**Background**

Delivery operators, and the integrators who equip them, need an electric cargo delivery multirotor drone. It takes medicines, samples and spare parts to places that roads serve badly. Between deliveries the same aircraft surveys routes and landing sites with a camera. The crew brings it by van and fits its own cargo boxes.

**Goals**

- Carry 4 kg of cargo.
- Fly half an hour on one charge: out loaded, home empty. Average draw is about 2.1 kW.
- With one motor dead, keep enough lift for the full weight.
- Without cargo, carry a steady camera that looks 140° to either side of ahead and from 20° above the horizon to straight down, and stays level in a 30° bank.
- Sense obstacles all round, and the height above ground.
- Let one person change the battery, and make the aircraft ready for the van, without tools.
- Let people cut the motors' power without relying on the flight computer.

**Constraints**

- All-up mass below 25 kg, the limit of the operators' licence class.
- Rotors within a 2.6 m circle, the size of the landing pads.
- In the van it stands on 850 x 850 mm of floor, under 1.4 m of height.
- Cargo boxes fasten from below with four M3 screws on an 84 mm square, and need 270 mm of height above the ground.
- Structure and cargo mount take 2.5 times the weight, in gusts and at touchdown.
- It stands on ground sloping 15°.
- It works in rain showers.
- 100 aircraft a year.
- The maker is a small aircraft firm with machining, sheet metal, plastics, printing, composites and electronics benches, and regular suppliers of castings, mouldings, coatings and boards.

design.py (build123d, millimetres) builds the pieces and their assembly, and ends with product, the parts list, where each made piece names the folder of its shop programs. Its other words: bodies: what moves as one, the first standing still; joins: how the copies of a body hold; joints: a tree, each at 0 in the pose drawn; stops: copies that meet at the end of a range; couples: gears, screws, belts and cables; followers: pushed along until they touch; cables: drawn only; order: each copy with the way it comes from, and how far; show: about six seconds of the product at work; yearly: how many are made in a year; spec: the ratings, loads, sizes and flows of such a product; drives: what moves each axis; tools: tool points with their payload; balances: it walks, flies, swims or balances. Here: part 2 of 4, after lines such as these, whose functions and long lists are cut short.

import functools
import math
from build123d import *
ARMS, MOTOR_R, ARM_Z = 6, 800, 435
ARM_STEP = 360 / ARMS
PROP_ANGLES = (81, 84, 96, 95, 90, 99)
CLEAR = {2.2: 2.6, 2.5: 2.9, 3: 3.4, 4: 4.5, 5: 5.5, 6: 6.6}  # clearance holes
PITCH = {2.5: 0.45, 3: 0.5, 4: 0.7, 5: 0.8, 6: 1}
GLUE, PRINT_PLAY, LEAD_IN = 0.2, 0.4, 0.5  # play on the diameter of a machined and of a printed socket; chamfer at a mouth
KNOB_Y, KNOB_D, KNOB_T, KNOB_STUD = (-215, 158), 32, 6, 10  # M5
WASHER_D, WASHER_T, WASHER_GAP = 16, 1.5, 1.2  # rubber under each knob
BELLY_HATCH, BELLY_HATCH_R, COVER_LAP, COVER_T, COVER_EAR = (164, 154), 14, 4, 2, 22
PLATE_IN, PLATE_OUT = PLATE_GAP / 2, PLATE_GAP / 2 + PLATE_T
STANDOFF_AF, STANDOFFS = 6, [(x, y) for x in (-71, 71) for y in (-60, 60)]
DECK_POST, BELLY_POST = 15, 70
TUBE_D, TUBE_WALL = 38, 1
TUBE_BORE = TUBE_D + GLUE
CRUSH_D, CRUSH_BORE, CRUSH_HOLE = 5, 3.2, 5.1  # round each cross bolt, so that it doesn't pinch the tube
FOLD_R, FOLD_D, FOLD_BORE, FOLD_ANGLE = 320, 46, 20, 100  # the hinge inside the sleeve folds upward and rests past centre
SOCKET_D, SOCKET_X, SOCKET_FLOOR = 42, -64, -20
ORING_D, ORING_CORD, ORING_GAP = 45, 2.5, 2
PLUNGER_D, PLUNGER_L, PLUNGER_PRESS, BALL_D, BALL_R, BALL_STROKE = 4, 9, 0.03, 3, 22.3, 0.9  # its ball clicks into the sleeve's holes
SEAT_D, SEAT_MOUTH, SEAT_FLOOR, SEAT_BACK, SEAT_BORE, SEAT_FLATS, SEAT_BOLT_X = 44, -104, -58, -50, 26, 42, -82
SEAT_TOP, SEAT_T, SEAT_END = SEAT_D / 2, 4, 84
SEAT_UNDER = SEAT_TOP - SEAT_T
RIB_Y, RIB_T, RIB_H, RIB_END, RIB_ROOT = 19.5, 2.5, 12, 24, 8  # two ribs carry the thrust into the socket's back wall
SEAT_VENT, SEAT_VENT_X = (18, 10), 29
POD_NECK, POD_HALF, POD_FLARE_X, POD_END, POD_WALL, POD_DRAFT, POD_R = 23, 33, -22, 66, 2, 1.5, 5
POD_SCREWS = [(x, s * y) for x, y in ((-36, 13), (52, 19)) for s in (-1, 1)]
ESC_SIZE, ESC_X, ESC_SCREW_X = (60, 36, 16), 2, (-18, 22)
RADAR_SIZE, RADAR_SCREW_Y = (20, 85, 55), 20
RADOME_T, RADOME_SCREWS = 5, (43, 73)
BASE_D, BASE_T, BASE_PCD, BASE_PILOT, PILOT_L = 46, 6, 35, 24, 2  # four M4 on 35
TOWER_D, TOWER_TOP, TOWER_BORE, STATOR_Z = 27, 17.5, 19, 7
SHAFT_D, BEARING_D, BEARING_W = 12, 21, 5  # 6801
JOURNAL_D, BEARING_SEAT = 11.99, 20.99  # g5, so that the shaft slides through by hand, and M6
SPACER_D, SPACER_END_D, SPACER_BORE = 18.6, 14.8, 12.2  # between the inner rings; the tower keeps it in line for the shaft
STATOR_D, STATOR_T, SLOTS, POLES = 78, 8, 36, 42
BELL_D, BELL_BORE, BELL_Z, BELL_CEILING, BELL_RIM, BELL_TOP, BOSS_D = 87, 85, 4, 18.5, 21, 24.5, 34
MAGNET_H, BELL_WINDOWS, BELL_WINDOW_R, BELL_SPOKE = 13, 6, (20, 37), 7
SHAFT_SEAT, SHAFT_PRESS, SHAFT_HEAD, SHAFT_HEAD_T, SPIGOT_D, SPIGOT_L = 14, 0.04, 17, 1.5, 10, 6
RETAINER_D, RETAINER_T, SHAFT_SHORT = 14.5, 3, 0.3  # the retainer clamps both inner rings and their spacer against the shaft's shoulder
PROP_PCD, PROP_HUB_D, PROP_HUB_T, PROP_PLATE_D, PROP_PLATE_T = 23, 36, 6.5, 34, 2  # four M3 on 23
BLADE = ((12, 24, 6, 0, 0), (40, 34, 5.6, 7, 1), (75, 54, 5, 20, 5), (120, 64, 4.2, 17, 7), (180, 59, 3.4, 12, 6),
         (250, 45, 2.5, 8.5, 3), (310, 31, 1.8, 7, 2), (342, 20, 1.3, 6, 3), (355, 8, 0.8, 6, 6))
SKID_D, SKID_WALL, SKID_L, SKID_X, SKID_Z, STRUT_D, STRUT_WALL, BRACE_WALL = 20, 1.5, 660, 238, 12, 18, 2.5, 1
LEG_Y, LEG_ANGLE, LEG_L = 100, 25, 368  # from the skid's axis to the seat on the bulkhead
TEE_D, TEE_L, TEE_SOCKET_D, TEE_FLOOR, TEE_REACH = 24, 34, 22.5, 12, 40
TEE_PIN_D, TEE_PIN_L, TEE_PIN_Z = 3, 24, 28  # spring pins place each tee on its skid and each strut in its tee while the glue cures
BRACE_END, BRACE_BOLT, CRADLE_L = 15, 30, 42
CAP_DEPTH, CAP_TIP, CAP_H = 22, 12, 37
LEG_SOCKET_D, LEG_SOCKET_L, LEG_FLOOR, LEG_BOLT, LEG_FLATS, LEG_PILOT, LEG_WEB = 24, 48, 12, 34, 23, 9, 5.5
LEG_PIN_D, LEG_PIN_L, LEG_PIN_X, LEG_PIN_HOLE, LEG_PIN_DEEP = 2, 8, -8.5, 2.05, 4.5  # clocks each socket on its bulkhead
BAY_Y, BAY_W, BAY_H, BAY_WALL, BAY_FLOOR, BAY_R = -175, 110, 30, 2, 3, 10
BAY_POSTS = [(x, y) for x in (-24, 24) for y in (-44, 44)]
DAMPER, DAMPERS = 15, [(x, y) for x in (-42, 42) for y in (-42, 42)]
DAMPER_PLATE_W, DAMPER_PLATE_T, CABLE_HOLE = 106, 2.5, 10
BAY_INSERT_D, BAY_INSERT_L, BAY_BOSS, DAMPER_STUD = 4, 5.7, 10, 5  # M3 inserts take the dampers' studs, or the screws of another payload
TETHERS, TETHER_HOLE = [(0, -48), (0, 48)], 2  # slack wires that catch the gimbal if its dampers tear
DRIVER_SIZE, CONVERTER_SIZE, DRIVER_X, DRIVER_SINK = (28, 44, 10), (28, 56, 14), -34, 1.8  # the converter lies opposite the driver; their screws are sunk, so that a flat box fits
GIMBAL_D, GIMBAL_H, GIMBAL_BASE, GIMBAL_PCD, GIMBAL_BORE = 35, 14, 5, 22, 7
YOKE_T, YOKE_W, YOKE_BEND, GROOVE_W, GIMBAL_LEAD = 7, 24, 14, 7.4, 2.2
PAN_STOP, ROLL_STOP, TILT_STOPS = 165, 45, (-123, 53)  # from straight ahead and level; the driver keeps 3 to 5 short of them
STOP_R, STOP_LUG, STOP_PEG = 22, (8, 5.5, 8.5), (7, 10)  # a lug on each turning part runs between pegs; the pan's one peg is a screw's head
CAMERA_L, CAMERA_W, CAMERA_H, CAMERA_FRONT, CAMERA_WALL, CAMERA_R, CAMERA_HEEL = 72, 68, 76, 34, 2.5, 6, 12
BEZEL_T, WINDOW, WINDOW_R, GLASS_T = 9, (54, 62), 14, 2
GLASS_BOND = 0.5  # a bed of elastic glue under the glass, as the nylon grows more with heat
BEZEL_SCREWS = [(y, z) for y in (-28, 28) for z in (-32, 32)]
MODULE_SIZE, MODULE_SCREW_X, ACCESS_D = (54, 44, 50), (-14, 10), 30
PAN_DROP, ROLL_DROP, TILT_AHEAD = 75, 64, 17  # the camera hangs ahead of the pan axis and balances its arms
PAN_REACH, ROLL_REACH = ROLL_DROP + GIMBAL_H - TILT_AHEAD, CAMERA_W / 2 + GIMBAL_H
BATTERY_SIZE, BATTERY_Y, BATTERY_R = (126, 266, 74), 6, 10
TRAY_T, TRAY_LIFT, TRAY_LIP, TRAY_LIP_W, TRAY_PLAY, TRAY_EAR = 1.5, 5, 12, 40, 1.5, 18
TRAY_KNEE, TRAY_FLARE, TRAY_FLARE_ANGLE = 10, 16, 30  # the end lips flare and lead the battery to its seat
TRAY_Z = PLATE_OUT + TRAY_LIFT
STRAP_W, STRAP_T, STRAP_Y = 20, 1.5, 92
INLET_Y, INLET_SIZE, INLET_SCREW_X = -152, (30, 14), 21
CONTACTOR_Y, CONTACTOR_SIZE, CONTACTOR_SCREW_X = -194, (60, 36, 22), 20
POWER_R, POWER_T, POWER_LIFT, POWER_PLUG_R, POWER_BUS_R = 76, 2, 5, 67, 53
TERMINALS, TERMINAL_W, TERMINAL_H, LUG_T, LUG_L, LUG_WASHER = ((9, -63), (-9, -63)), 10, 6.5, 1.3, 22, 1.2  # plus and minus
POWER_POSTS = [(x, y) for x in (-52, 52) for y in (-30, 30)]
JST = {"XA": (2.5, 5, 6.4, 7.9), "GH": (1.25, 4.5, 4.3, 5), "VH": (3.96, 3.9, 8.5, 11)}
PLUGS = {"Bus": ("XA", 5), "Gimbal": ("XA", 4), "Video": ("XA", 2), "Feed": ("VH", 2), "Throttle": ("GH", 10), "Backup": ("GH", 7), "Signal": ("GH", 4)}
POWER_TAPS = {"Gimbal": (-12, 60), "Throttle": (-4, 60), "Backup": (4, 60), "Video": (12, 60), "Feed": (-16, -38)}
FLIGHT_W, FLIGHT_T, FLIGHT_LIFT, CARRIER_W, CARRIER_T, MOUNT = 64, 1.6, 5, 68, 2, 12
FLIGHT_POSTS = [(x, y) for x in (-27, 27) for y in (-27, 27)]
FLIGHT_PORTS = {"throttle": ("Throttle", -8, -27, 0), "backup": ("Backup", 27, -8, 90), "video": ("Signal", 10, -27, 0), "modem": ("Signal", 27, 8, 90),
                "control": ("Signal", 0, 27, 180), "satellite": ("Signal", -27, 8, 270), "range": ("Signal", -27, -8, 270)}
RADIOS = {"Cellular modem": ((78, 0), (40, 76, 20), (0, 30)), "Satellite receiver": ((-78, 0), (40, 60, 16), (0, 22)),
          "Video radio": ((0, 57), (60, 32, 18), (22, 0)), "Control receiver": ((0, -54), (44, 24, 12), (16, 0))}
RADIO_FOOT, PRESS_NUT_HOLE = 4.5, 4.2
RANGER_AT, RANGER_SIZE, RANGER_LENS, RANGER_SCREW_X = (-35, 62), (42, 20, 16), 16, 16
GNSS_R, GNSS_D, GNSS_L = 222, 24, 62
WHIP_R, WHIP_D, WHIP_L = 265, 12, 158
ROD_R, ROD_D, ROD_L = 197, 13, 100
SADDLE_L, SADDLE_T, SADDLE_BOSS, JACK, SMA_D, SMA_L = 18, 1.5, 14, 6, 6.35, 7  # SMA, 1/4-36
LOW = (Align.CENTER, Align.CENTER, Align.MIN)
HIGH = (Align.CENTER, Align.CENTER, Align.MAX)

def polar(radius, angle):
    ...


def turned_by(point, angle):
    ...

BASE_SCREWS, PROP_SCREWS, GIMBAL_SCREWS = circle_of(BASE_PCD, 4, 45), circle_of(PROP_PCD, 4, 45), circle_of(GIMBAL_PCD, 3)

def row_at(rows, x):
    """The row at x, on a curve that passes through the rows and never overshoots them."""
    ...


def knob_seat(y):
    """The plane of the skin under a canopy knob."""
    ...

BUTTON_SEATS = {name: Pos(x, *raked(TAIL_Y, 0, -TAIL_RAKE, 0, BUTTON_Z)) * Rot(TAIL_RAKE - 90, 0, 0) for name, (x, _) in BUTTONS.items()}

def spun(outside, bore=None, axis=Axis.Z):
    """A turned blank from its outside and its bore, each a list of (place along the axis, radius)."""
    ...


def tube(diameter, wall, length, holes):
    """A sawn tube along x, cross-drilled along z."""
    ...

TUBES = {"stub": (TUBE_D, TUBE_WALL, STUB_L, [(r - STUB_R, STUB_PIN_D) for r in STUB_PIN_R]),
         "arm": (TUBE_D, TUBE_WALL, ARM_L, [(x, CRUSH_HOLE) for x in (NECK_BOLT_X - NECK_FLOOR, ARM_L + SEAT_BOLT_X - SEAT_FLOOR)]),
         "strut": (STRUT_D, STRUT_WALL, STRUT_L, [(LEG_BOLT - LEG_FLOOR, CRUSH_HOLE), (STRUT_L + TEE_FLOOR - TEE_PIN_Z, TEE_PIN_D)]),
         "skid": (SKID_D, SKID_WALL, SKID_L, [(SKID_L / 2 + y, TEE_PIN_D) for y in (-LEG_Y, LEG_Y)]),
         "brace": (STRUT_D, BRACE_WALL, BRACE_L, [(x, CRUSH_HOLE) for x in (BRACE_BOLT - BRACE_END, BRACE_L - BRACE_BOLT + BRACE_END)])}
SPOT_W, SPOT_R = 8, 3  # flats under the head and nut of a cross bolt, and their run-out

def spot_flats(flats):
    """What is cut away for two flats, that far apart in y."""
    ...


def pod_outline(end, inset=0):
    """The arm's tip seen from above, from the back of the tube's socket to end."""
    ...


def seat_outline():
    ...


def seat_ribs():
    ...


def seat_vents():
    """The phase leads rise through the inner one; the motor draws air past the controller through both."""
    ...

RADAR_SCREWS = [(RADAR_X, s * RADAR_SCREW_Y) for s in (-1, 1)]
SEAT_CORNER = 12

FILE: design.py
def make_motor_seat():
    plan, ribs, vents = seat_outline(), seat_ribs(), seat_vents()
    socket = spun([(SEAT_MOUTH, SEAT_D / 2 - LEAD_IN), (SEAT_MOUTH + LEAD_IN, SEAT_D / 2), (SEAT_FLOOR, SEAT_D / 2)], axis=Axis.X)
    bore = spun([(SEAT_MOUTH, TUBE_BORE / 2 + LEAD_IN), (SEAT_MOUTH + LEAD_IN, TUBE_BORE / 2), (SEAT_FLOOR, TUBE_BORE / 2),
                 (SEAT_FLOOR, SEAT_BORE / 2), (SEAT_BACK, SEAT_BORE / 2)], axis=Axis.X)
    with BuildPart() as seat:
        with BuildSketch(Plane.YZ.offset(SEAT_FLOOR)) as back:
            Rectangle(2 * POD_NECK, SEAT_D)
            fillet(back.vertices().group_by(Axis.Y)[0], SEAT_CORNER)
        extrude(amount=SEAT_BACK - SEAT_FLOOR)
        add(socket)
        with BuildSketch(Plane.XY.offset(SEAT_UNDER)):
            add(plan)
            add(vents, mode=Mode.SUBTRACT)
            Circle(BASE_PILOT / 2, mode=Mode.SUBTRACT)
        extrude(amount=SEAT_T)
        extrude(Pos(0, 0, SEAT_UNDER) * ribs, RIB_H, dir=(0, 0, -1))
        add(bore, mode=Mode.SUBTRACT)
        for d, places in ((CLEAR[4], BASE_SCREWS), (3, POD_SCREWS), (CLEAR[3], RADAR_SCREWS + [(SEAT_BOLT_X, 0)])):
            with Locations(*places):
                Hole(d / 2)
        with Locations(*[(SEAT_BOLT_X, 0, s * (SEAT_FLATS / 2 + 1)) for s in (-1, 1)]):
            Box(SPOT_W, SEAT_D, 2, mode=Mode.SUBTRACT)
    return seat.part


POD_DEPTH, POD_NOTCHES, POD_TOWER = SEAT_UNDER + SEAT_D / 2, ((SEAT_BACK, 22, 28), (POD_END, 10, 24)), 6.4


def pod_tub(wall):
    plan = pod_outline(POD_END, wall)
    with BuildPart() as tub:
        with BuildSketch(Plane.XY.offset(SEAT_UNDER)):
            add(plan)
        extrude(amount=POD_DEPTH - wall, dir=(0, 0, -1), taper=POD_DRAFT)
        fillet(tub.edges().group_by(Axis.Z)[0], POD_R - wall)
    return tub.part


def pod_towers(wall):
    """The hollow of each screw tower, or with wall its outside."""
    with BuildPart() as towers:
        with Locations(*[(x, y, SEAT_UNDER - POD_WALL + wall) for x, y in POD_SCREWS]):
            Cone(POD_TOWER / 2 + 0.8 * wall + 0.5, POD_TOWER / 2 + 0.8 * wall, POD_DEPTH - POD_WALL, align=HIGH)
        if not wall:
            fillet(towers.edges().group_by(Axis.Z)[-1], 0.4)
    return towers.part


def pod_notches():
    """Open at the rim: the arm's cables come in through one, the radar's lead leaves through the other; the rear rim is stepped for the seat's ribs."""
    with BuildPart() as notches:
        for x, width, depth in POD_NOTCHES:
            with BuildSketch(Plane.YZ.offset(x)) as notch:
                with Locations((0, SEAT_UNDER)):
                    Trapezoid(width + 0.1 * depth, depth, 87, rotation=180, align=(Align.CENTER, Align.MIN))
                fillet(notch.vertices().group_by(Axis.Y)[0], 4)
            extrude(amount=4, both=True)
        with BuildSketch(Plane.XZ) as step:
            front, floor = SEAT_BACK + RIB_ROOT + 0.3, SEAT_UNDER - RIB_H - 0.5
            Polygon((SEAT_BACK - 1, SEAT_UNDER), (SEAT_BACK - 1, floor), (front, floor), (front + 0.6, SEAT_UNDER), align=None)
        extrude(amount=POD_HALF, both=True)
    return notches.part


def pod_openings():
    with BuildPart() as openings:
        with BuildSketch(Plane.XY.offset(-SEAT_D / 2)):
            with Locations(*[(x, 0) for x in ESC_SCREW_X]):
                Circle(CLEAR[3] / 2)
            with Locations((ESC_X + 4, 0)):
                with GridLocations(9, 2 * POD_HALF - 19, 5, 2):
                    SlotOverall(6, 3)
        extrude(amount=POD_WALL)
        with Locations(*[(x, y, SEAT_UNDER) for x, y in POD_SCREWS]):
            Cylinder(CLEAR[3] / 2, POD_WALL, align=HIGH)
    return openings.part


def make_pod():
    outside, inside, towers, hollows, notches, openings = pod_tub(0), pod_tub(POD_WALL), pod_towers(POD_WALL), pod_towers(0), pod_notches(), pod_openings()
    with BuildPart() as pod:
        add(outside)
        add(inside, mode=Mode.SUBTRACT)
        add(towers)
        roots = [e for e in pod.edges().filter_by(GeomType.CIRCLE) if abs(e.center().Z + SEAT_D / 2 - POD_WALL) < 0.01 and abs(e.radius - POD_TOWER / 2 - 0.8 * POD_WALL) < 1]
        fillet(roots, POD_WALL / 2)
        add([hollows, notches, openings], mode=Mode.SUBTRACT)
    return pod.part


# ================================================================ Motors

BEARING_Z = (-PILOT_L, TOWER_TOP - BEARING_W)
BASE_OUTSIDE = [(-PILOT_L, BASE_PILOT / 2 - 0.35), (0.3 - PILOT_L, BASE_PILOT / 2 - 0.05), (0, BASE_PILOT / 2 - 0.05), (0, BASE_D / 2 - LEAD_IN),
                (LEAD_IN, BASE_D / 2), (BASE_T - LEAD_IN, BASE_D / 2), (BASE_T, BASE_D / 2 - LEAD_IN), (BASE_T, TOWER_D / 2 + 1.2),
                (STATOR_Z, TOWER_D / 2 + 1.2), (STATOR_Z, TOWER_D / 2 - 0.03), (TOWER_TOP - LEAD_IN, TOWER_D / 2 - 0.03), (TOWER_TOP, TOWER_D / 2 - 0.03 - LEAD_IN)]
BASE_BORE = [(-PILOT_L, BEARING_SEAT / 2 + 0.3), (0.3 - PILOT_L, BEARING_SEAT / 2), (BEARING_Z[0] + BEARING_W, BEARING_SEAT / 2), (BEARING_Z[0] + BEARING_W, TOWER_BORE / 2),
             (BEARING_Z[1], TOWER_BORE / 2), (BEARING_Z[1], BEARING_SEAT / 2), (TOWER_TOP - 0.3, BEARING_SEAT / 2), (TOWER_TOP, BEARING_SEAT / 2 + 0.3)]


def make_motor_base():
    blank = spun(BASE_OUTSIDE, BASE_BORE)
    with BuildPart() as base:
        add(blank)
        with Locations(*BASE_SCREWS):
            Hole(4 / 2)
    return base.part


SHAFT_NECK = BELL_TOP - SHAFT_HEAD_T
BELL_OUTSIDE = [(BELL_Z, BELL_D / 2), (BELL_RIM - 1.5, BELL_D / 2), (BELL_RIM, BELL_D / 2 - 1.5), (BELL_RIM, BOSS_D / 2 + 2), (BELL_TOP, BOSS_D / 2)]
BELL_INSIDE = [(BELL_Z, BELL_BORE / 2 + 0.3), (BELL_Z + 0.3, BELL_BORE / 2), (BELL_Z + MAGNET_H, BELL_BORE / 2), (BELL_Z + MAGNET_H, BELL_BORE / 2 - 1),
               (BELL_CEILING, BELL_BORE / 2 - 1), (BELL_CEILING, SHAFT_SEAT / 2), (SHAFT_NECK - 0.3, SHAFT_SEAT / 2), (SHAFT_NECK, SHAFT_SEAT / 2 + 0.3),
               (SHAFT_NECK, SHAFT_HEAD / 2 + 0.2), (BELL_TOP, SHAFT_HEAD / 2 + 0.2)]


def bell_windows():
    with BuildSketch() as windows:
        Circle(BELL_WINDOW_R[1])
        Circle(BELL_WINDOW_R[0], mode=Mode.SUBTRACT)
        with PolarLocations(0, BELL_WINDOWS):
            Rectangle(BELL_D, BELL_SPOKE, align=(Align.MIN, Align.CENTER), mode=Mode.SUBTRACT)
        fillet(windows.vertices(), 3.5)
    return windows.sketch


def make_motor_bell():
    """Balanced with putty once its magnet ring and shaft are in; the putty isn't drawn"""
    blank, windows = spun(BELL_OUTSIDE, BELL_INSIDE), bell_windows()
    with BuildPart() as bell:
        add(blank)
        extrude(windows, BELL_TOP, dir=(0, 0, 1), mode=Mode.SUBTRACT)
        with Locations(*PROP_SCREWS):
            Hole(3 / 2)
    return bell.part


SHAFT_SEAT_R, SHAFT_END, SHAFT_TAP = (SHAFT_SEAT + SHAFT_PRESS) / 2, SHAFT_SHORT - PILOT_L, 10
SHAFT_OUTSIDE = [(SHAFT_END, JOURNAL_D / 2 - LEAD_IN), (SHAFT_END + LEAD_IN, JOURNAL_D / 2), (TOWER_TOP, JOURNAL_D / 2), (TOWER_TOP, SHAFT_SEAT_R - 0.2),
                 (TOWER_TOP + 0.6, SHAFT_SEAT_R), (SHAFT_NECK, SHAFT_SEAT_R), (SHAFT_NECK, SHAFT_HEAD / 2), (BELL_TOP - 0.1, SHAFT_HEAD / 2),
                 (BELL_TOP - 0.1, SPIGOT_D / 2 - 0.03), (BELL_TOP + SPIGOT_L - LEAD_IN, SPIGOT_D / 2 - 0.03), (BELL_TOP + SPIGOT_L, SPIGOT_D / 2 - 0.03 - LEAD_IN)]


def make_motor_shaft():
    """Its head takes the thrust from the bell; its spigot centres the propeller."""
    blank = spun(SHAFT_OUTSIDE)
    with BuildPart() as shaft:
        add(blank)
        with Locations((0, 0, SHAFT_END)):
            Cylinder(4 / 2, SHAFT_TAP, align=LOW, mode=Mode.SUBTRACT)
            Cylinder((4 - PITCH[4]) / 2, SHAFT_TAP + 2, align=LOW, mode=Mode.SUBTRACT)
    return shaft.part


SPACER_L = BEARING_Z[1] - BEARING_Z[0] - BEARING_W
SPACER_END = [(0, SPACER_END_D / 2), (1, SPACER_END_D / 2), (1, SPACER_D / 2 - LEAD_IN), (1 + LEAD_IN, SPACER_D / 2)]
SPACER_OUTSIDE = SPACER_END + [(SPACER_L - z, r) for z, r in SPACER_END[::-1]]
SPACER_INSIDE = [(0, SPACER_BORE / 2 + 0.3), (0.3, SPACER_BORE / 2), (SPACER_L - 0.3, SPACER_BORE / 2), (SPACER_L, SPACER_BORE / 2 + 0.3)]


def make_bearing_spacer():
    """As long as the base's shoulders lie apart and of the same metal, so that neither the clamp nor the cold loads the balls."""
    return spun(SPACER_OUTSIDE, SPACER_INSIDE)


def make_retainer():
    with BuildPart() as retainer:
        Cylinder(RETAINER_D / 2, RETAINER_T, align=LOW)
        Hole(CLEAR[4] / 2)
    return retainer.part


def make_propeller_plate():
    with BuildPart() as plate:
        Cylinder(PROP_PLATE_D / 2, PROP_PLATE_T, align=LOW)
        Hole(SPIGOT_D / 2)
        with Locations(*PROP_SCREWS):
            Hole(CLEAR[3] / 2)
    return plate.part


def make_stator():
    """A wound stator on its spider: one coil round each tooth."""
    with BuildPart() as stator:
        with BuildSketch(Plane.XY.offset(STATOR_Z)):
            Circle(26)
            Circle(23, mode=Mode.SUBTRACT)
            with PolarLocations(19, 6):
                Rectangle(10, 4)
            Circle(TOWER_D / 2 + 2)
            Circle(TOWER_D / 2, mode=Mode.SUBTRACT)
            with PolarLocations(STATOR_D / 2, SLOTS):
                Rectangle(14, 2.4, align=(Align.MAX, Align.CENTER))
        extrude(amount=STATOR_T)
        with BuildSketch(Plane.XY.offset(STATOR_Z - 2.5)):
            with PolarLocations(32, SLOTS):
                Rectangle(10.5, 4.2)
        extrude(amount=STATOR_T + 5)
    return stator.part


def make_magnet_ring():
    with BuildPart() as ring:
        with BuildSketch(Plane.XY.offset(BELL_Z)):
            Circle(BELL_BORE / 2 - 0.03)
            Circle(BELL_BORE / 2 - 1.3, mode=Mode.SUBTRACT)
            with PolarLocations(STATOR_D / 2 + 0.5, POLES):
                Rectangle(2.2, 4.8, align=(Align.MIN, Align.CENTER))
        extrude(amount=MAGNET_H)
    return ring.part


def aerofoil(radius, chord, thick, angle, aft):
    """A cambered section of the blade that runs along +x and leads toward +y."""
    camber = 0.035 * chord * min(angle / 6, 1)
    shape = ((0, 0.03), (0.3, 0.5), (0.55, 0.78), (0.75, 0.95), (0.92, 0.62))
    side = lambda way: [((u - 0.5) * chord - aft, way * h * thick / 2 + camber * (4 * u * (1 - u) - 0.7)) for u, h in shape]
    spots = [Vector(radius, y, z).rotate(Axis.X, angle) + Vector(0, 0, PROP_HUB_T / 2) for y, z in side(1) + [(chord / 2 - aft, -0.7 * camber)] + side(-1)[::-1]]
    return Wire([Edge.make_spline(spots, parameters=list(range(len(spots)))), Edge.make_line(spots[-1], spots[0])])


@functools.cache
def make_anticlockwise_propeller():
    rows = [(r, *row_at(BLADE, r)) for r in (12, 26, 42, 60, 80, 105, 135, 170, 210, 250, 285, 312, 332, 346, 355)]
    blade = Solid.make_loft([aerofoil(*row) for row in rows])
    with BuildPart() as propeller:
        Cylinder(PROP_HUB_D / 2, PROP_HUB_T, align=LOW)
        with PolarLocations(0, 2):
            add(blade)
        Hole(SPIGOT_D / 2, 2 * PROP_HUB_T)
        with Locations(*PROP_SCREWS):
            Hole(CLEAR[3] / 2, 2 * PROP_HUB_T)
    return propeller.part


def make_clockwise_propeller():
    return mirror(make_anticlockwise_propeller(), Plane.XZ)


# ================================================================ Landing gear

LEG_BORE, LEG_HEAD = STRUT_D + GLUE, 11
TEE_BORE, SKID_BORE = STRUT_D + PRINT_PLAY, SKID_D + PRINT_PLAY
LEG_SOCKET_OUTSIDE = [(-LEG_SOCKET_L, LEG_SOCKET_D / 2 - 1), (1 - LEG_SOCKET_L, LEG_SOCKET_D / 2), (-LEAD_IN, LEG_SOCKET_D / 2), (0, LEG_SOCKET_D / 2 - LEAD_IN),
                      (0, LEG_PILOT / 2 - 0.05), (1.7, LEG_PILOT / 2 - 0.05), (2, LEG_PILOT / 2 - 0.35)]
LEG_SOCKET_BORE = [(-LEG_SOCKET_L, LEG_BORE / 2 + LEAD_IN), (LEAD_IN - LEG_SOCKET_L, LEG_BORE / 2), (-LEG_FLOOR, LEG_BORE / 2), (-LEG_FLOOR, LEG_HEAD / 2),
                   (-LEG_WEB, LEG_HEAD / 2), (-LEG_WEB, CLEAR[6] / 2), (2, CLEAR[6] / 2)]


def make_leg_socket():
    blank, flats = spun(LEG_SOCKET_OUTSIDE, LEG_SOCKET_BORE), spot_flats(LEG_FLATS)
    with BuildPart() as socket:
        add(blank)
        with Locations(Pos(0, 0, -LEG_BOLT) * Rot(90, 0, 0)):
            Cylinder(CRUSH_HOLE / 2, 2 * LEG_SOCKET_D, mode=Mode.SUBTRACT)
        with Locations((LEG_PIN_X, 0)):
            Cylinder(LEG_PIN_HOLE / 2, LEG_PIN_DEEP, align=HIGH, mode=Mode.SUBTRACT)
        extrude(Plane.ZY * Pos(-LEG_BOLT, 0) * flats, LEG_SOCKET_D, both=True, mode=Mode.SUBTRACT)
    return socket.part


def make_leg_crush_tube():
    """Pins a strut in its socket, or the brace in its tee; the bolt clamps two washers onto its ends."""
    return spun([(0, CRUSH_D / 2), (LEG_FLATS, CRUSH_D / 2)], [(0, CRUSH_BORE / 2), (LEG_FLATS, CRUSH_BORE / 2)])


def make_strut():
    return tube(*TUBES["strut"])


def make_skid():
    return tube(*TUBES["skid"])


def make_brace():
    return tube(*TUBES["brace"])


TEE_PINS = [Rot(0, 90, 0), Rot(0, -LEG_ANGLE, 0) * Pos(0, 0, TEE_PIN_Z) * Rot(90, 0, 0)]  # through the skid and through the strut


def tee(cradle):
    """A ring on the skid, which runs along y, with a socket for the strut; cradle adds a seat for the brace, open below."""
    ring = spun([(-TEE_L / 2, TEE_D / 2 - 1), (1 - TEE_L / 2, TEE_D / 2), (TEE_L / 2 - 1, TEE_D / 2), (TEE_L / 2, TEE_D / 2 - 1)])
    socket = spun([(0, TEE_SOCKET_D / 2), (TEE_REACH - 8, TEE_SOCKET_D / 2), (TEE_REACH, TEE_SOCKET_D / 2 - 0.7)])
    skid = spun([(-TEE_L / 2, SKID_BORE / 2 + 0.3), (0.3 - TEE_L / 2, SKID_BORE / 2), (TEE_L / 2 - 0.3, SKID_BORE / 2), (TEE_L / 2, SKID_BORE / 2 + 0.3)])
    strut = spun([(TEE_FLOOR, TEE_BORE / 2), (TEE_REACH - 0.3, TEE_BORE / 2), (TEE_REACH, TEE_BORE / 2 + 0.3)])
    along, up = Rot(90, 0, 0), Rot(0, -LEG_ANGLE, 0)
    with BuildPart() as piece:
        add([along * ring, up * socket])
        if cradle:
            for start, width, mode in ((0, LEG_FLATS, Mode.ADD), (BRACE_END, TEE_BORE, Mode.SUBTRACT)):
                with BuildSketch(Plane.YZ.offset(-start)):
                    Circle(width / 2)
                    Rectangle(width, TEE_D / 2 - 0.5, align=(Align.CENTER, Align.MAX))
                extrude(amount=start - CRADLE_L, mode=mode)
            with Locations(Pos(-BRACE_BOLT, 0) * along):
                Cylinder((CRUSH_D + PRINT_PLAY) / 2, TEE_L, mode=Mode.SUBTRACT)
        add([along * skid, up * strut], mode=Mode.SUBTRACT)
        with Locations(*TEE_PINS):
            Cylinder(TEE_PIN_D / 2, 2 * BRACE_END + 2, mode=Mode.SUBTRACT)
    return piece.part


def make_front_tee():
    return tee(False)


def make_rear_tee():
    return tee(True)


def make_skid_cap():
    """Along z from the skid's end; it sweeps up to a blunt tip."""
    with BuildPart() as cap:
        for z, height, corner in ((-CAP_DEPTH, TEE_D, 11.5), (-CAP_DEPTH / 2, TEE_D + 1, 11), (0, CAP_H - 7, 8), (CAP_TIP, CAP_H, 5)):
            with BuildSketch(Plane.XY.offset(z)):
                with Locations((0, (height - TEE_D) / 2)):
                    RectangleRounded(TEE_D, height, corner)
        loft()
        Cylinder(SKID_BORE / 2, CAP_DEPTH, align=HIGH, mode=Mode.SUBTRACT)
        with Locations((0, 0, -CAP_DEPTH)):
            Cone(SKID_BORE / 2 + 0.4, SKID_BORE / 2, 0.4, align=LOW, mode=Mode.SUBTRACT)
        Cylinder(SKID_D / 2 - SKID_WALL - 1, CAP_TIP - 3, align=LOW, mode=Mode.SUBTRACT)
    return cap.part


# ================================================================ Payload bay and gimbal

BAY_UNIT_SCREWS = [(0, -15), (0, 15)]
DRIVER_SCREWS = [(s * DRIVER_X, y) for s in (1, -1) for _, y in BAY_UNIT_SCREWS]


def make_payload_bay():
    """Hangs under the belly, whose face is z = 0, and holds the gimbal's driver and its converter."""
    with BuildPart() as bay:
        with BuildSketch():
            RectangleRounded(BAY_W, BAY_W, BAY_R)
        extrude(amount=-BAY_H)
        chamfer(bay.edges().group_by(Axis.Z)[0], 1)
        with BuildSketch():
            RectangleRounded(BAY_W - 2 * BAY_WALL, BAY_W - 2 * BAY_WALL, BAY_R - BAY_WALL)
            with Locations(*BAY_POSTS):
                Circle(5.5, mode=Mode.SUBTRACT)
        extrude(amount=BAY_FLOOR - BAY_H, mode=Mode.SUBTRACT)
        with Locations(*[(x, y, -BAY_H) for x, y in DAMPERS]):
            Cylinder(BAY_BOSS / 2, BAY_INSERT_L + BAY_FLOOR, align=LOW)
            Cylinder(BAY_INSERT_D / 2, BAY_INSERT_L + 1, align=LOW, mode=Mode.SUBTRACT)
        with Locations(Pos(0, 0, -BAY_H) * Rot(180, 0, 0)):
            with Locations(*BAY_POSTS):
                CounterBoreHole(CLEAR[3] / 2, 3.5, BAY_H - BAY_FLOOR)
            with Locations(*DRIVER_SCREWS):
                CounterBoreHole(CLEAR[3] / 2, 3.1, DRIVER_SINK, BAY_FLOOR + 1)
            with Locations(*TETHERS):
                Hole(TETHER_HOLE / 2, BAY_FLOOR + 1)
            Hole(CABLE_HOLE / 2)
    return bay.part


PAN_SCREWS = [turned_by(p, 90) for p in GIMBAL_SCREWS]
PAN_PEG = (0, -(5.5 + STOP_LUG[1]) / 2 / math.sin(math.radians(180 - PAN_STOP)))  # where a head of 5.5 stops the lug both ways
DAMPER_PLATE_HOLES = {CLEAR[3]: DAMPERS + [PAN_PEG], CLEAR[2.5]: PAN_SCREWS, TETHER_HOLE: TETHERS, GIMBAL_BORE: [(0, 0)]}


def make_damper_plate():
    with BuildPart() as plate:
        with BuildSketch():
            RectangleRounded(DAMPER_PLATE_W, DAMPER_PLATE_W, BAY_R)
            with PolarLocations(35, 4):
                SlotOverall(40, 16, rotation=90, mode=Mode.SUBTRACT)
        extrude(amount=DAMPER_PLATE_T)
        for d, places in DAMPER_PLATE_HOLES.items():
            with Locations(*places):
                Hole(d / 2)
    return plate.part


def stop_lug():
    """Stands on z = 0 beside a motor, toward -x."""
    with BuildPart() as lug:
        with BuildSketch():
            with Locations((-STOP_R - 1, 0)):
                RectangleRounded(*STOP_LUG[:2], 1)
        extrude(amount=STOP_LUG[2])
    return lug.part


def yoke(reach, drop, sweep):
    """A gimbal arm. One motor's rotor bears on z = 0; the next motor's base bears on x = -reach, drop lower. A groove inside carries the leads.
    sweep: the angles from the arm between which the next lug runs."""
    def side(deep):
        faces = []
        for grown in (deep, 0):
            with BuildSketch() as corner:
                Polygon((0, grown - YOKE_T), (-reach - grown, grown - YOKE_T), (-reach - grown, -drop), (0, -drop), align=None)
                fillet(corner.vertices().group_by(Axis.X)[0].sort_by(Axis.Y)[-1], YOKE_BEND + grown)
            faces.append(corner.sketch)
        return Plane.XZ * (faces[0] - faces[1])

    web, groove = side(YOKE_T), side(YOKE_T - 2.5)
    first, second = Pos(0, 0, -YOKE_T) * Rot(180, 0, 0), Pos(-reach - YOKE_T, 0, -drop) * Rot(0, -90, 0) * Rot(0, 0, 180)
    lug, beside = stop_lug(), math.degrees(math.asin((STOP_LUG[1] + STOP_PEG[0]) / 2 / STOP_R))
    with BuildPart() as arm:
        extrude(web, YOKE_W / 2, both=True)
        add(lug)
        for angle in (sweep[0] - beside, sweep[1] + beside):
            with Locations(second * Rot(0, 0, angle) * Pos(-STOP_R, 0, 0)):
                Box(STOP_R, STOP_PEG[0], YOKE_T, align=(Align.MIN, Align.CENTER, Align.MAX))
                Cylinder(STOP_PEG[0] / 2, YOKE_T + STOP_PEG[1], align=HIGH)
        with Locations(first, second):
            Cylinder(GIMBAL_D / 2, YOKE_T, align=HIGH)
            with Locations(*GIMBAL_SCREWS):
                Cylinder(2.5, 2.5, align=HIGH, mode=Mode.SUBTRACT)
                Cylinder(CLEAR[2.5] / 2, YOKE_T, align=HIGH, mode=Mode.SUBTRACT)
        Cylinder(GIMBAL_BORE / 2, YOKE_T, align=HIGH, mode=Mode.SUBTRACT)
        with Locations(second * Pos(0, 0, -2.5)):
            Cylinder(GIMBAL_BORE / 2, YOKE_T - 2.5, align=HIGH, mode=Mode.SUBTRACT)
        extrude(groove, GROOVE_W / 2, both=True, mode=Mode.SUBTRACT)
    return arm.part


TILT_MIDDLE = sum(TILT_STOPS) / 2


def make_pan_arm():
    return yoke(PAN_REACH, PAN_DROP, (90 - ROLL_STOP, 90 + ROLL_STOP))


def make_roll_arm():
    return yoke(ROLL_REACH, ROLL_DROP, [stop - TILT_MIDDLE for stop in TILT_STOPS])


TILT_FACE = Pos(0, CAMERA_W / 2, 0) * Rot(90, 0, 0)  # z runs from the tilt motor into the camera


def make_camera_housing():
    """Looks along +x; the tilt axis is y."""
    lug = TILT_FACE * Rot(0, 0, -TILT_MIDDLE) * Rot(180, 0, 0) * stop_lug()
    with BuildPart() as housing:
        for wall, mode in ((0, Mode.ADD), (CAMERA_WALL, Mode.SUBTRACT)):
            with BuildPart(mode=mode) as block:
                with BuildSketch(Plane.YZ.offset(CAMERA_FRONT)):
                    RectangleRounded(CAMERA_W - 2 * wall, CAMERA_H - 2 * wall, CAMERA_R - wall)
                extrude(amount=wall - CAMERA_L)
                with BuildSketch(Plane.XZ) as flank:
                    with Locations((CAMERA_FRONT + 1, 0)):
                        Rectangle(CAMERA_L - wall + 1, CAMERA_H - 2 * wall, align=(Align.MAX, Align.CENTER))
                    fillet(flank.vertices().group_by(Axis.X)[0], CAMERA_HEEL - wall)
                extrude(amount=CAMERA_W, both=True, mode=Mode.INTERSECT)
        add(lug)
        with Locations(*[Pos(CAMERA_FRONT, y, z) * Rot(0, 90, 0) for y, z in BEZEL_SCREWS]):
            Cylinder(4.5, 12, align=HIGH)
            Cylinder(0.85, 9, align=HIGH, mode=Mode.SUBTRACT)
        with Locations((sum(MODULE_SCREW_X) / 2, 0, -MODULE_SIZE[2] / 2)):
            Box(40, 12, (CAMERA_H - MODULE_SIZE[2]) / 2 - 1, align=HIGH)
        with Locations(*[Pos(x, 0, -CAMERA_H / 2) * Rot(180, 0, 0) for x in MODULE_SCREW_X]):
            Cylinder(2.6, (CAMERA_H - MODULE_SIZE[2]) / 2 - 4.5, align=HIGH, mode=Mode.SUBTRACT)
            Cylinder(CLEAR[2.5] / 2, CAMERA_H / 2, align=HIGH, mode=Mode.SUBTRACT)
        with Locations(TILT_FACE):
            Cylinder(GIMBAL_BORE / 2, 3 * CAMERA_WALL, mode=Mode.SUBTRACT)
            with Locations(*GIMBAL_SCREWS):
                Cylinder(CLEAR[2.5] / 2, 3 * CAMERA_WALL, mode=Mode.SUBTRACT)
            with Locations((0, 0, CAMERA_W)):
                Cylinder(ACCESS_D / 2, 3 * CAMERA_WALL, mode=Mode.SUBTRACT)  # the driver reaches the tilt screws here
    return housing.part


def make_camera_bezel():
    with BuildPart() as bezel:
        with BuildSketch():
            RectangleRounded(CAMERA_W, CAMERA_H, CAMERA_R)
        extrude(amount=BEZEL_T)
        chamfer(bezel.edges().group_by(Axis.Z)[-1], 1)
        with BuildSketch():
            RectangleRounded(WINDOW[0] - 8, WINDOW[1] - 8, WINDOW_R - 4)
        extrude(amount=BEZEL_T, mode=Mode.SUBTRACT)
        with BuildSketch(Plane.XY.offset(BEZEL_T)):
            RectangleRounded(WINDOW[0] + PRINT_PLAY, WINDOW[1] + PRINT_PLAY, WINDOW_R + PRINT_PLAY / 2)
        extrude(amount=-GLASS_T - 0.5 - GLASS_BOND, mode=Mode.SUBTRACT)
        with Locations(*[(y, z, BEZEL_T) for y, z in BEZEL_SCREWS]):
            CounterBoreHole(CLEAR[2.2] / 2, 2.3, BEZEL_T - 3)
    return bezel.part


# ================================================================ Supply, avionics and antennas

TRAY_HALF = (BATTERY_SIZE[0] / 2 + TRAY_PLAY, BATTERY_SIZE[1] / 2 + TRAY_PLAY)  # to the inside of the lips
TRAY_HOLES = [(x, y - BATTERY_Y) for x, y in STANDOFFS]


def tray_floor():
    with BuildSketch() as floor:
        RectangleRounded(*[2 * (half - TRAY_T - 2) for half in TRAY_HALF], 8)
        Rectangle(2 * (TRAY_HALF[0] - TRAY_T), TRAY_LIP_W)
        Rectangle(TRAY_LIP_W, 2 * (TRAY_HALF[1] - TRAY_T))
        for y in {y for _, y in TRAY_HOLES}:
            with Locations((0, y)):
                SlotCenterToCenter(2 * STANDOFFS[-1][0], TRAY_EAR)
        with Locations(*TRAY_HOLES):
            Circle(CLEAR[3] / 2, mode=Mode.SUBTRACT)
    return floor.sketch


def make_battery_tray():
    """Also the roof over the service hole. Four lips locate the battery."""
    floor, (out, rise) = tray_floor(), polar(TRAY_FLARE, 90 - TRAY_FLARE_ANGLE)
    with BuildPart() as tray:
        extrude(floor, TRAY_T, dir=(0, 0, 1))
        for k in range(4):
            x = TRAY_HALF[k % 2] + TRAY_T / 2
            top = [(x, TRAY_KNEE), (x + out, TRAY_KNEE + rise)] if k % 2 else [(x, TRAY_LIP)]
            with BuildSketch(Plane.XZ.rotated((0, 0, 90 * k))):
                with BuildLine():
                    FilletPolyline((x - 4 * TRAY_T, TRAY_T / 2), (x, TRAY_T / 2), *top, radius=1.5 * TRAY_T)
                trace(line_width=TRAY_T)
            extrude(amount=TRAY_LIP_W / 2, both=True)
    return tray.part


BOARD_HOLE, XT60_PINS, TERMINAL_PINS = 3.2, (7.2, 2.7), (4.435, 1.85)  # pitch and hole of the XT60PW and of the REDCUBE 74650195
FEED_HOLE = 1.7  # JST VH


def make_power_board():
    with BuildPart() as board:
        Cylinder(POWER_R, POWER_T, align=LOW)
        with Locations(*POWER_POSTS):
            Hole(BOARD_HOLE / 2)
        with PolarLocations(POWER_PLUG_R, ARMS), GridLocations(0, XT60_PINS[0], 1, 2):
            Hole(XT60_PINS[1] / 2)
        with Locations(*TERMINALS), GridLocations(TERMINAL_PINS[0], TERMINAL_PINS[0], 3, 3):
            Hole(TERMINAL_PINS[1] / 2)
        with Locations(POWER_TAPS["Feed"]), GridLocations(0, JST["VH"][0], 1, 2):
            Hole(FEED_HOLE / 2)
    return board.part


def make_flight_board():
    with BuildPart() as board:
        with BuildSketch():
            RectangleRounded(FLIGHT_W, FLIGHT_W, 4)
        extrude(amount=FLIGHT_T)
        with Locations(*FLIGHT_POSTS):
            Hole(BOARD_HOLE / 2)
    return board.part


def make_flight_carrier():
    """Shields the flight board from the power board. With it 100 g hang on 1 N/mm: 16 Hz, where the rotors hover at 36 to 40."""
    with BuildPart() as carrier:
        with BuildSketch():
            RectangleRounded(CARRIER_W, CARRIER_W, 6)
        extrude(amount=CARRIER_T)
        with Locations(*FLIGHT_POSTS):
            Hole(CLEAR[3] / 2)
    return carrier.part


def saddle(diameter):
    """Bonded on a tube that runs along x; its boss holds an antenna's jack, whose lead leaves toward -x."""
    floor = diameter / 2 + SADDLE_T
    with BuildPart() as piece:
        with BuildSketch(Plane.YZ):
            Circle(floor + 0.3)
            Polygon((0, 0), polar(diameter, 45), polar(diameter, 135), align=None, mode=Mode.INTERSECT)
        extrude(amount=SADDLE_L / 2, both=True)
        Cylinder(SADDLE_BOSS / 2, floor + JACK, align=LOW)
        Cylinder(diameter / 2, 2 * SADDLE_L, rotation=(0, 90, 0), mode=Mode.SUBTRACT)
        with Locations((0, 0, floor)):
            Box(JACK + PRINT_PLAY, JACK + PRINT_PLAY, JACK, align=LOW, mode=Mode.SUBTRACT)
            with Locations((-SADDLE_L / 2, 0, 0.4)):
                Box(SADDLE_L, 3, JACK, align=LOW, mode=Mode.SUBTRACT)
    return piece.part


def make_tube_saddle():
    return saddle(TUBE_D)


def make_socket_saddle():
    return saddle(SOCKET_D)


# ================================================================ Bought parts

CAP_HEADS = {2.5: (4.5, 2.5, 2), 3: (5.5, 3, 2.5), 4: (7, 4, 3), 5: (8.5, 5, 4), 6: (10, 6, 5)}  # ISO 4762: diameter, height, key
BUTTON_HEADS = {2.5: (4.7, 1.4, 1.5), 3: (5.7, 1.65, 2), 4: (7.6, 2.2, 2.5)}  # ISO 7380


def screw(d, length, head, top, key):
    blank = spun([(-length, 0.38 * d), (0.12 * d - length, d / 2), (0, d / 2), *head])
    with BuildPart() as piece:
        add(blank)
        with BuildSketch(Plane.XY.offset(top)):
            RegularPolygon(key / 2, 6, major_radius=False)
        extrude(amount=-0.55 * top, mode=Mode.SUBTRACT)
    return piece.part


@functools.cache
def cap_screw(d, length):
    head, high, key = CAP_HEADS[d]
    return screw(d, length, [(0, head / 2), (0.9 * high, head / 2), (high, 0.45 * head)], high, key)


@functools.cache
def button_screw(d, length):
    head, high, key = BUTTON_HEADS[d]
    return screw(d, length, [(0, head / 2), (0.15 * high, head / 2), (0.65 * high, 0.39 * head), (high, 0.62 * key)], high, key)


def tapping_screw(d, length, head, high):
    """ISO 7049: pan head, cross recess."""
    blank = spun([(-length, 0.1 * d), (0.8 * d - length, d / 2), (0, d / 2), (0, head / 2), (0.55 * high, head / 2), (high, head / 3)])
    with BuildPart() as piece:
        add(blank)
        with Locations((0, 0, high)):
            Box(d, 0.5, 0.55 * high, align=HIGH, mode=Mode.SUBTRACT)
            Box(0.5, d, 0.55 * high, align=HIGH, mode=Mode.SUBTRACT)
    return piece.part


def hexagon(flats, length, thread):
    """A nut or a spacer, tapped through."""
    with BuildPart() as piece:
        with BuildSketch():
            RegularPolygon(flats / 2, 6, major_radius=False, rotation=30)
            Circle(thread / 2, mode=Mode.SUBTRACT)
        extrude(amount=length)
    return piece.part


def ring(outside, bore, length):
    return spun([(0, outside / 2), (length, outside / 2)], [(0, bore / 2), (length, bore / 2)])

def race(outside, bore):
    """One ring of a 6801."""
    edged = lambda r, way: [(0, r - 0.3 * way), (0.3, r), (BEARING_W - 0.3, r), (BEARING_W, r - 0.3 * way)]
    return spun(edged(outside / 2, 1), edged(bore / 2, -1))


def make_grommet():
    """Lines a vent of the motor seat."""
    with BuildPart() as grommet:
        for z, high, grown in ((-1, 1, 1.6), (0, SEAT_T, 0), (SEAT_T, 1, 1.6)):
            with BuildSketch(Plane.XY.offset(z)):
                SlotOverall(*(v + grown for v in SEAT_VENT), rotation=90)
                SlotOverall(*(v - 3 for v in SEAT_VENT), rotation=90, mode=Mode.SUBTRACT)
            extrude(amount=high)
    return grommet.part


def make_deck_post():
    """A spacer with an M4 stud below and a tapped hole above."""
    with BuildPart() as post:
        with BuildSketch():
            RegularPolygon(3.5, 6, major_radius=False)
        extrude(amount=DECK_POST)
        Cylinder(2, 10, align=HIGH)
        with Locations((0, 0, DECK_POST)):
            Cylinder(2, 10, align=HIGH, mode=Mode.SUBTRACT)
    return post.part


def rubber_mount(size, stud=0):
    """A waisted bobbin with an M3 insert below, and an insert or a stud above."""
    blank = spun([(0, size / 2), (0.2 * size, size / 2), (0.4 * size, 0.4 * size), (0.6 * size, 0.4 * size), (0.8 * size, size / 2), (size, size / 2)])
    with BuildPart() as mount:
        add(blank)
        Cylinder(1.5, 0.43 * size, align=LOW, mode=Mode.SUBTRACT)
        with Locations((0, 0, size)):
            if stud:
                Cylinder(1.5, stud, align=LOW)
            else:
                Cylinder(1.5, 0.43 * size, align=HIGH, mode=Mode.SUBTRACT)
    return mount.part


def make_o_ring():
    """As stretched into its groove."""
    with BuildPart() as seal:
        Torus((FOLD_D + ORING_CORD) / 2, ORING_CORD / 2)
    return seal.part


def spring_pin(d, length):
    """ISO 8752, as it sits in its hole; its middle is the origin."""
    end, wall = length / 2, 0.2 * d
    blank = spun([(-end, 0.42 * d), (wall - end, d / 2 + 0.01), (end - wall, d / 2 + 0.01), (end, 0.42 * d)], [(-end, d / 2 - wall), (end, d / 2 - wall)])
    with BuildPart() as pin:
        add(blank)
        Box(d, 0.1 * d, length, align=(Align.MIN, Align.CENTER, Align.CENTER), mode=Mode.SUBTRACT)
    return pin.part


def make_plunger_body():
    """Its mouth is z = 0."""
    r, cup = (PLUNGER_D + PLUNGER_PRESS) / 2, BALL_D / 2 + 0.03
    return spun([(-PLUNGER_L, r - 0.4), (0.8 - PLUNGER_L, r), (0, r), (0, cup), (-BALL_D - BALL_STROKE, cup)], [(-PLUNGER_L, 0), (-BALL_D - BALL_STROKE, 0)])


def make_plunger_ball():
    with BuildPart() as ball:
        Sphere(BALL_D / 2)
    return ball.part


UNIT_TAP = 7


def unit(size, screws, through=False):
    """A cased unit that stands on z = 0. It is tapped there, or its screws go through it."""
    with BuildPart() as case:
        with BuildSketch():
            RectangleRounded(*size[:2], 3)
        extrude(amount=size[2])
        chamfer(case.edges().group_by(Axis.Z)[-1], 1)
        with Locations(*[(x, y, size[2] * through) for x, y in screws]):
            if through:
                CounterBoreHole(CLEAR[3] / 2, 3.25, size[2] - RADIO_FOOT)
            else:
                Cylinder(3 / 2, UNIT_TAP, align=LOW, mode=Mode.SUBTRACT)
    return case.part


ESC_SCREWS = [(x - ESC_X, 0) for x in ESC_SCREW_X]


def make_speed_controller():
    case = unit((*ESC_SIZE[:2], ESC_SIZE[2] - 4), ESC_SCREWS)
    with BuildPart() as controller:
        add(case)
        with Locations((6, 0, ESC_SIZE[2] - 4)):
            with GridLocations(0, 5, 1, 7):
                Box(42, 1.6, 4, align=LOW)
    return controller.part


def make_radar():
    """Hangs from z = 0 and looks along +x."""
    head = button_screw(2.5, 2)
    with BuildPart() as radar:
        with BuildSketch(Plane.YZ):
            RectangleRounded(*RADAR_SIZE[1:], 5, align=(Align.CENTER, Align.MAX))
        extrude(amount=RADAR_SIZE[0] / 2, both=True)
        fillet(radar.edges().group_by(Axis.X)[-1], 2)
        with BuildSketch(Plane.YZ.offset(RADAR_SIZE[0] / 2 - RADOME_T)):  # the radome's seam
            for inset, mode in ((-1, Mode.ADD), (0.5, Mode.SUBTRACT)):
                with Locations((0, -RADAR_SIZE[2] / 2)):
                    RectangleRounded(RADAR_SIZE[1] - 2 * inset, RADAR_SIZE[2] - 2 * inset, 5 - inset, mode=mode)
        extrude(amount=0.6, mode=Mode.SUBTRACT)
        with Locations(Pos(RADAR_SIZE[0] / 2, 0, -RADAR_SIZE[2] / 2) * Rot(0, 90, 0)), GridLocations(*RADOME_SCREWS, 2, 2):
            Cylinder(2.7, 2, align=HIGH, mode=Mode.SUBTRACT)
        with Locations(Pos(RADAR_SIZE[0] / 2 - 2, 0, -RADAR_SIZE[2] / 2) * Rot(0, 90, 0)), GridLocations(*RADOME_SCREWS, 2, 2):
            add(head)
        with Locations(Pos(-3, RADAR_SIZE[1] / 2, -16) * Rot(-90, 0, 0)):
            Cylinder(7, 5, align=LOW)  # its service plug
        with Locations(*[(0, y) for _, y in RADAR_SCREWS]):
            Cylinder(1.5, UNIT_TAP, align=HIGH, mode=Mode.SUBTRACT)
    return radar.part


def make_rangefinder():
    case = unit(RANGER_SIZE, [(s * RANGER_SCREW_X, 0) for s in (-1, 1)])
    with BuildPart() as ranger:
        add(case)
        Cylinder(RANGER_LENS / 2, COVER_T + 1, align=HIGH)
    return ranger.part


BUTTON_BACK = 15


def push_button(neck):
    """Its shoulder is z = 0; a neck with a 0.75 pitch passes the panel."""
    body = spun([(-10, neck / 2 + 1.25), (0, neck / 2 + 1.25), (0, neck / 2), (7, neck / 2), (7, neck / 2 - 1.2), (12, neck / 2 - 1.2)])
    with BuildPart() as button:
        add(body)
        with Locations((0, 0, -10)):
            Box(6, 0.6, BUTTON_BACK - 10, align=HIGH)
    return button.part


def make_battery():
    with BuildPart() as pack:
        with BuildSketch(Plane.XZ):
            RectangleRounded(BATTERY_SIZE[0], BATTERY_SIZE[2], BATTERY_R, align=(Align.CENTER, Align.MIN))
        extrude(amount=BATTERY_SIZE[1] / 2, both=True)
        fillet(pack.edges().group_by(Axis.Y)[0] + pack.edges().group_by(Axis.Y)[-1], 4)
    return pack.part


def make_battery_strap():
    """Round the battery and under the tray."""
    with BuildPart() as strap:
        with BuildSketch(Plane.XZ):
            for grown, mode in ((STRAP_T, Mode.ADD), (0, Mode.SUBTRACT)):
                with BuildSketch(mode=mode) as loop:
                    with Locations((0, -grown)):
                        Rectangle(BATTERY_SIZE[0] + 2 * grown, BATTERY_SIZE[2] + TRAY_T + 2 * grown, align=(Align.CENTER, Align.MIN))
                    fillet(loop.vertices().group_by(Axis.Y)[-1], BATTERY_R + grown)
                    fillet(loop.vertices().group_by(Axis.Y)[0], 2 + grown)
        extrude(amount=STRAP_W / 2, both=True)
    return strap.part


def make_battery_inlet():
    """Its flange lies under z = 0; its nose stands through the plate."""
    with BuildPart() as inlet:
        with BuildSketch():
            SlotOverall(2 * INLET_SCREW_X + 9, INLET_SIZE[1] + 2)
        extrude(amount=-6)
        with BuildSketch():
            SlotOverall(*INLET_SIZE)
        extrude(amount=14)
        with GridLocations(2 * INLET_SCREW_X, 0, 2, 1):
            Hole(1.5)
    return inlet.part


PLUG_GRIP = 0.04


def make_battery_plug():
    with BuildPart() as plug:
        with BuildSketch():
            SlotOverall(*(v + 4 for v in INLET_SIZE))
        extrude(amount=26)
        with BuildSketch():
            SlotOverall(*(v - PLUG_GRIP for v in INLET_SIZE))
        extrude(amount=10, mode=Mode.SUBTRACT)
    return plug.part


XT60 = (15.5, 8.4, 7.65)  # width, height, length of the nose


def keyed(width, height):
    with BuildSketch(Plane.YZ) as face:
        Rectangle(width, height)
        chamfer(face.vertices().group_by(Axis.X)[-1], height / 4)
    return face.sketch


def power_socket(width, height, nose):
    """Lies on the board with its pins at the origin and its keyed nose toward +x."""
    key = keyed(width - 2, height - 2)
    with BuildPart() as socket:
        with Locations((-2, 0)):
            Box(nose + 2, width, height, align=(Align.MIN, Align.CENTER, Align.MIN))
        extrude(Pos(nose, 0, height / 2) * key, nose, dir=(1, 0, 0))
    return socket.part


def power_plug(width, height, nose):
    key = keyed(width - 2 - PLUG_GRIP, height - 2 - PLUG_GRIP)
    with BuildPart() as plug:
        with Locations((nose, 0)):
            Box(2 * nose, width, height, align=(Align.MIN, Align.CENTER, Align.MIN))
        extrude(Pos(nose, 0, height / 2) * key, nose, dir=(1, 0, 0), mode=Mode.SUBTRACT)
    return plug.part


def make_main_terminal():
    with BuildPart() as terminal:
        Box(TERMINAL_W, TERMINAL_W, TERMINAL_H, align=LOW)
        Hole(5 / 2)
    return terminal.part


LUG_BARREL = 7


def make_ring_lug():
    """Its palm lies on z = 0; its barrel points to -y."""
    with BuildPart() as lug:
        with BuildSketch():
            Circle(TERMINAL_W / 2)
            Rectangle(LUG_BARREL - 1, LUG_L / 2 + 1, align=(Align.CENTER, Align.MAX))
            Circle(5.3 / 2, mode=Mode.SUBTRACT)
        extrude(amount=LUG_T)
        with BuildSketch(Plane.XZ.offset(LUG_L / 2)):
            with Locations((0, LUG_BARREL / 2 - 0.5)):
                Circle(LUG_BARREL / 2)
        extrude(amount=LUG_L / 2)
    return lug.part


def make_press_nut():
    """Its body stands on z = 0; its knurled shank cuts into the plate's hole."""
    shank = PRESS_NUT_HOLE / 2 + 0.04
    return spun([(-1.5, shank), (0, shank), (0, 2.8), (1.5, 2.8)], [(-1.5, 1.5), (1.5, 1.5)])


def plug_size(kind):
    """Length, width without the latch, and the socket's height."""
    series, ways = PLUGS[kind]
    pitch, ends, width, height = JST[series]
    return (ways - 1) * pitch + ends, width - 2, height


def plug_top(kind):
    return plug_size(kind)[2] + 2


def locking_socket(kind):
    """A barb on its +y wall takes the plug's latch."""
    length, width, height = plug_size(kind)
    with BuildPart() as socket:
        Box(length, width, height, align=LOW)
        with Locations((0, 0, 1.5)):
            Box(length - 1.2, width - 1.2, height, align=LOW, mode=Mode.SUBTRACT)
        with BuildSketch(Plane.YZ):
            Polygon((width / 2, height - 2), (width / 2 + 0.4, height - 2), (width / 2, height), align=None)
        extrude(amount=1.5, both=True)
    return socket.part


def locking_plug(kind):
    length, width, height = plug_size(kind)
    latch = [(-width / 2, 1.5), (0.5, 1.5), (0.5, -2.05), (0.05, -2.05), (0.05, -2.5), (0.5, -3.3), (1, -3.3), (1, 2), (-width / 2, 2)]
    with BuildPart() as plug:
        with Locations((0, 0, 1.5)):
            Box(length - 1.3, width - 1.3, height + 0.5, align=LOW)
        with BuildSketch(Plane.YZ):
            Polygon(*[(width / 2 + y, height + z) for y, z in latch], align=None)
        extrude(amount=1.5, both=True)
    return plug.part


def make_antenna_jack():
    with BuildPart() as jack:
        Box(JACK, JACK, JACK, align=LOW)
        Cylinder(SMA_D / 2 - 0.5, JACK + 0.5, align=LOW)
        with Locations((0, 0, JACK + 0.5)):
            Cylinder(SMA_D / 2, SMA_L - 0.5, align=LOW)
    return jack.part


def antenna(outside):
    blank = spun(outside)
    with BuildPart() as piece:
        add(blank)
        Cylinder(SMA_D / 2, SMA_L + 0.5, align=LOW, mode=Mode.SUBTRACT)
    return piece.part


def make_satellite_antenna():
    return antenna([(0, GNSS_D / 2), (14, GNSS_D / 2), (GNSS_L - 3, GNSS_D / 2 - 2), (GNSS_L - 0.8, GNSS_D / 2 - 3), (GNSS_L, GNSS_D / 2 - 5)])


def make_whip_antenna():
    return antenna([(0, WHIP_D / 2), (40, WHIP_D / 2), (62, 3.8), (WHIP_L - 1, 2.8), (WHIP_L, 2)])


def make_rod_antenna():
    return antenna([(0, ROD_D / 2), (ROD_L - 2, ROD_D / 2 - 1), (ROD_L, ROD_D / 2 - 2.5)])


def make_gimbal_stator():
    blank = spun([(0, GIMBAL_D / 2), (GIMBAL_BASE, GIMBAL_D / 2), (GIMBAL_BASE, 7), (GIMBAL_H - GIMBAL_BASE, 7)],
                 [(0, GIMBAL_BORE / 2 + 1.05), (GIMBAL_H - GIMBAL_BASE, GIMBAL_BORE / 2 + 1.05)])
    with BuildPart() as stator:
        add(blank)
        with Locations(*GIMBAL_SCREWS):
            Cylinder(2.5 / 2, GIMBAL_BASE - 0.5, align=LOW, mode=Mode.SUBTRACT)
    return stator.part


def make_gimbal_rotor():
    """The bell and its hollow shaft."""
    blank = spun([(0.5, GIMBAL_BORE / 2 + 1), (GIMBAL_H - GIMBAL_BASE, GIMBAL_BORE / 2 + 1), (GIMBAL_H - GIMBAL_BASE, GIMBAL_D / 2 - 3),
                  (GIMBAL_BASE + 0.5, GIMBAL_D / 2 - 3), (GIMBAL_BASE + 0.5, GIMBAL_D / 2), (GIMBAL_H, GIMBAL_D / 2)],
                 [(0.5, GIMBAL_BORE / 2), (GIMBAL_H, GIMBAL_BORE / 2)])
    with BuildPart() as rotor:
        add(blank)
        with Locations(*[(x, y, GIMBAL_H) for x, y in GIMBAL_SCREWS]):
            Cylinder(2.5 / 2, GIMBAL_BASE - 0.5, align=HIGH, mode=Mode.SUBTRACT)
    return rotor.part


def make_camera_module():
    with BuildPart() as module:
        with Locations((-5, 0)):
            Box(*MODULE_SIZE)
        with Locations(Pos(MODULE_SIZE[0] / 2 - 5, 0) * Rot(0, 90, 0)):
            Cylinder(19, 15, align=LOW)
        with Locations(*[(x, 0, -MODULE_SIZE[2] / 2) for x in MODULE_SCREW_X]):
            Cylinder(2.5 / 2, 5, align=LOW, mode=Mode.SUBTRACT)
    return module.part


def make_camera_glass():
    with BuildPart() as glass:
        with BuildSketch():
            RectangleRounded(*WINDOW, WINDOW_R)
        extrude(amount=GLASS_T)
    return glass.part


def make_blanking_plug():
    return spun([(-1.5, ACCESS_D / 2 + 0.6), (0, ACCESS_D / 2 + 0.6), (0, ACCESS_D / 2), (CAMERA_WALL, ACCESS_D / 2), (CAMERA_WALL, ACCESS_D / 2 + 2), (CAMERA_WALL + 1.5, ACCESS_D / 2 + 1)])


def insert(outside, bore, length):
    return spun([(-length, outside / 2), (0, outside / 2)], [(-length, bore / 2), (0, bore / 2)])


def make_canopy_knob():
    """A fluted knob on an M5 stud; it bears on z = 0."""
    blank = spun([(-KNOB_STUD, 1.9), (0.6 - KNOB_STUD, 2.5), (0, 2.5), (0, WASHER_D / 2), (1, WASHER_D / 2), (1.5, KNOB_D / 2 - 1), (2.5, KNOB_D / 2),
                  (KNOB_T - 1.5, KNOB_D / 2), (KNOB_T - 0.5, KNOB_D / 2 - 1.5), (KNOB_T, KNOB_D / 4)])
    with BuildPart() as knob:
        add(blank)
        with PolarLocations(KNOB_D / 2 + 2, 12):
            Cylinder(3.2, KNOB_T, align=LOW, mode=Mode.SUBTRACT)
    return knob.part


# ================================================================ Places

FLIP, HUB = Rot(180, 0, 0), Pos(0, 0, ARM_Z)
ARM = [HUB * Rot(0, 0, k * ARM_STEP) for k in range(ARMS)]
FOLD = [arm * Pos(FOLD_R, 0, 0) for arm in ARM]
SEAT = [arm * Pos(MOTOR_R, 0, 0) for arm in ARM]
MOTOR = [seat * Pos(0, 0, SEAT_TOP) for seat in SEAT]
ROTOR = [motor * Rot(0, 0, angle) for motor, angle in zip(MOTOR, PROP_ANGLES)]
TEE = {(sx, sy): Pos(sx * SKID_X, sy * LEG_Y, SKID_Z) * Rot(0, 0, 90 - 90 * sx) for sx in (1, -1) for sy in (-1, 1)}
LEG = [tee_at * Rot(0, -LEG_ANGLE, 0) * Pos(0, 0, LEG_L) for tee_at in TEE.values()]
LEG_PINS = ([leg * Pos(0, 0, -LEG_BOLT) * Rot(-90 * sx * sy, 0, 0) for leg, (sx, sy) in zip(LEG, TEE)]
            + [Pos(s * (SKID_X - BRACE_BOLT), LEG_Y, SKID_Z) * Rot(-90, 0, 0) for s in (1, -1)])
ABOVE, BELOW = HUB * Pos(0, 0, -PLATE_IN), HUB * Pos(0, 0, -PLATE_OUT)  # the faces of the lower plate
POWER = ABOVE * Pos(0, 0, POWER_LIFT + POWER_T)
ARM_PORTS = [POWER * Rot(0, 0, k * ARM_STEP) * Pos(POWER_PLUG_R, 0, 0) for k in range(ARMS)]
LUGS = [POWER * Pos(x, y, TERMINAL_H) for x, y in TERMINALS]
FLIGHT = BELOW * FLIP * Pos(0, 0, MOUNT + CARRIER_T + FLIGHT_LIFT)  # it hangs face down
TAPS = {kind: POWER * Pos(x, y, 0) * Rot(0, 0, 90) for kind, (x, y) in POWER_TAPS.items()}
POWER_PORTS = [("Bus", POWER * Rot(0, 0, k * ARM_STEP) * Pos(POWER_BUS_R, 0, 0) * Rot(0, 0, 90)) for k in range(ARMS)] + list(TAPS.items())
PORTS = POWER_PORTS + [(kind, FLIGHT * Pos(x, y, FLIGHT_T) * Rot(0, 0, turn)) for kind, x, y, turn in FLIGHT_PORTS.values()]
CONTACTOR = ABOVE * Pos(0, CONTACTOR_Y, 0)
BUTTON = {name: HUB * seat for name, seat in BUTTON_SEATS.items()}
RADIO = {name: BELOW * Pos(*middle) * FLIP for name, (middle, _, _) in RADIOS.items()}
TRAY = HUB * Pos(0, BATTERY_Y, TRAY_Z)
INLET = HUB * Pos(0, INLET_Y, PLATE_IN)
KNOB = [HUB * knob_seat(y) for y in KNOB_Y]
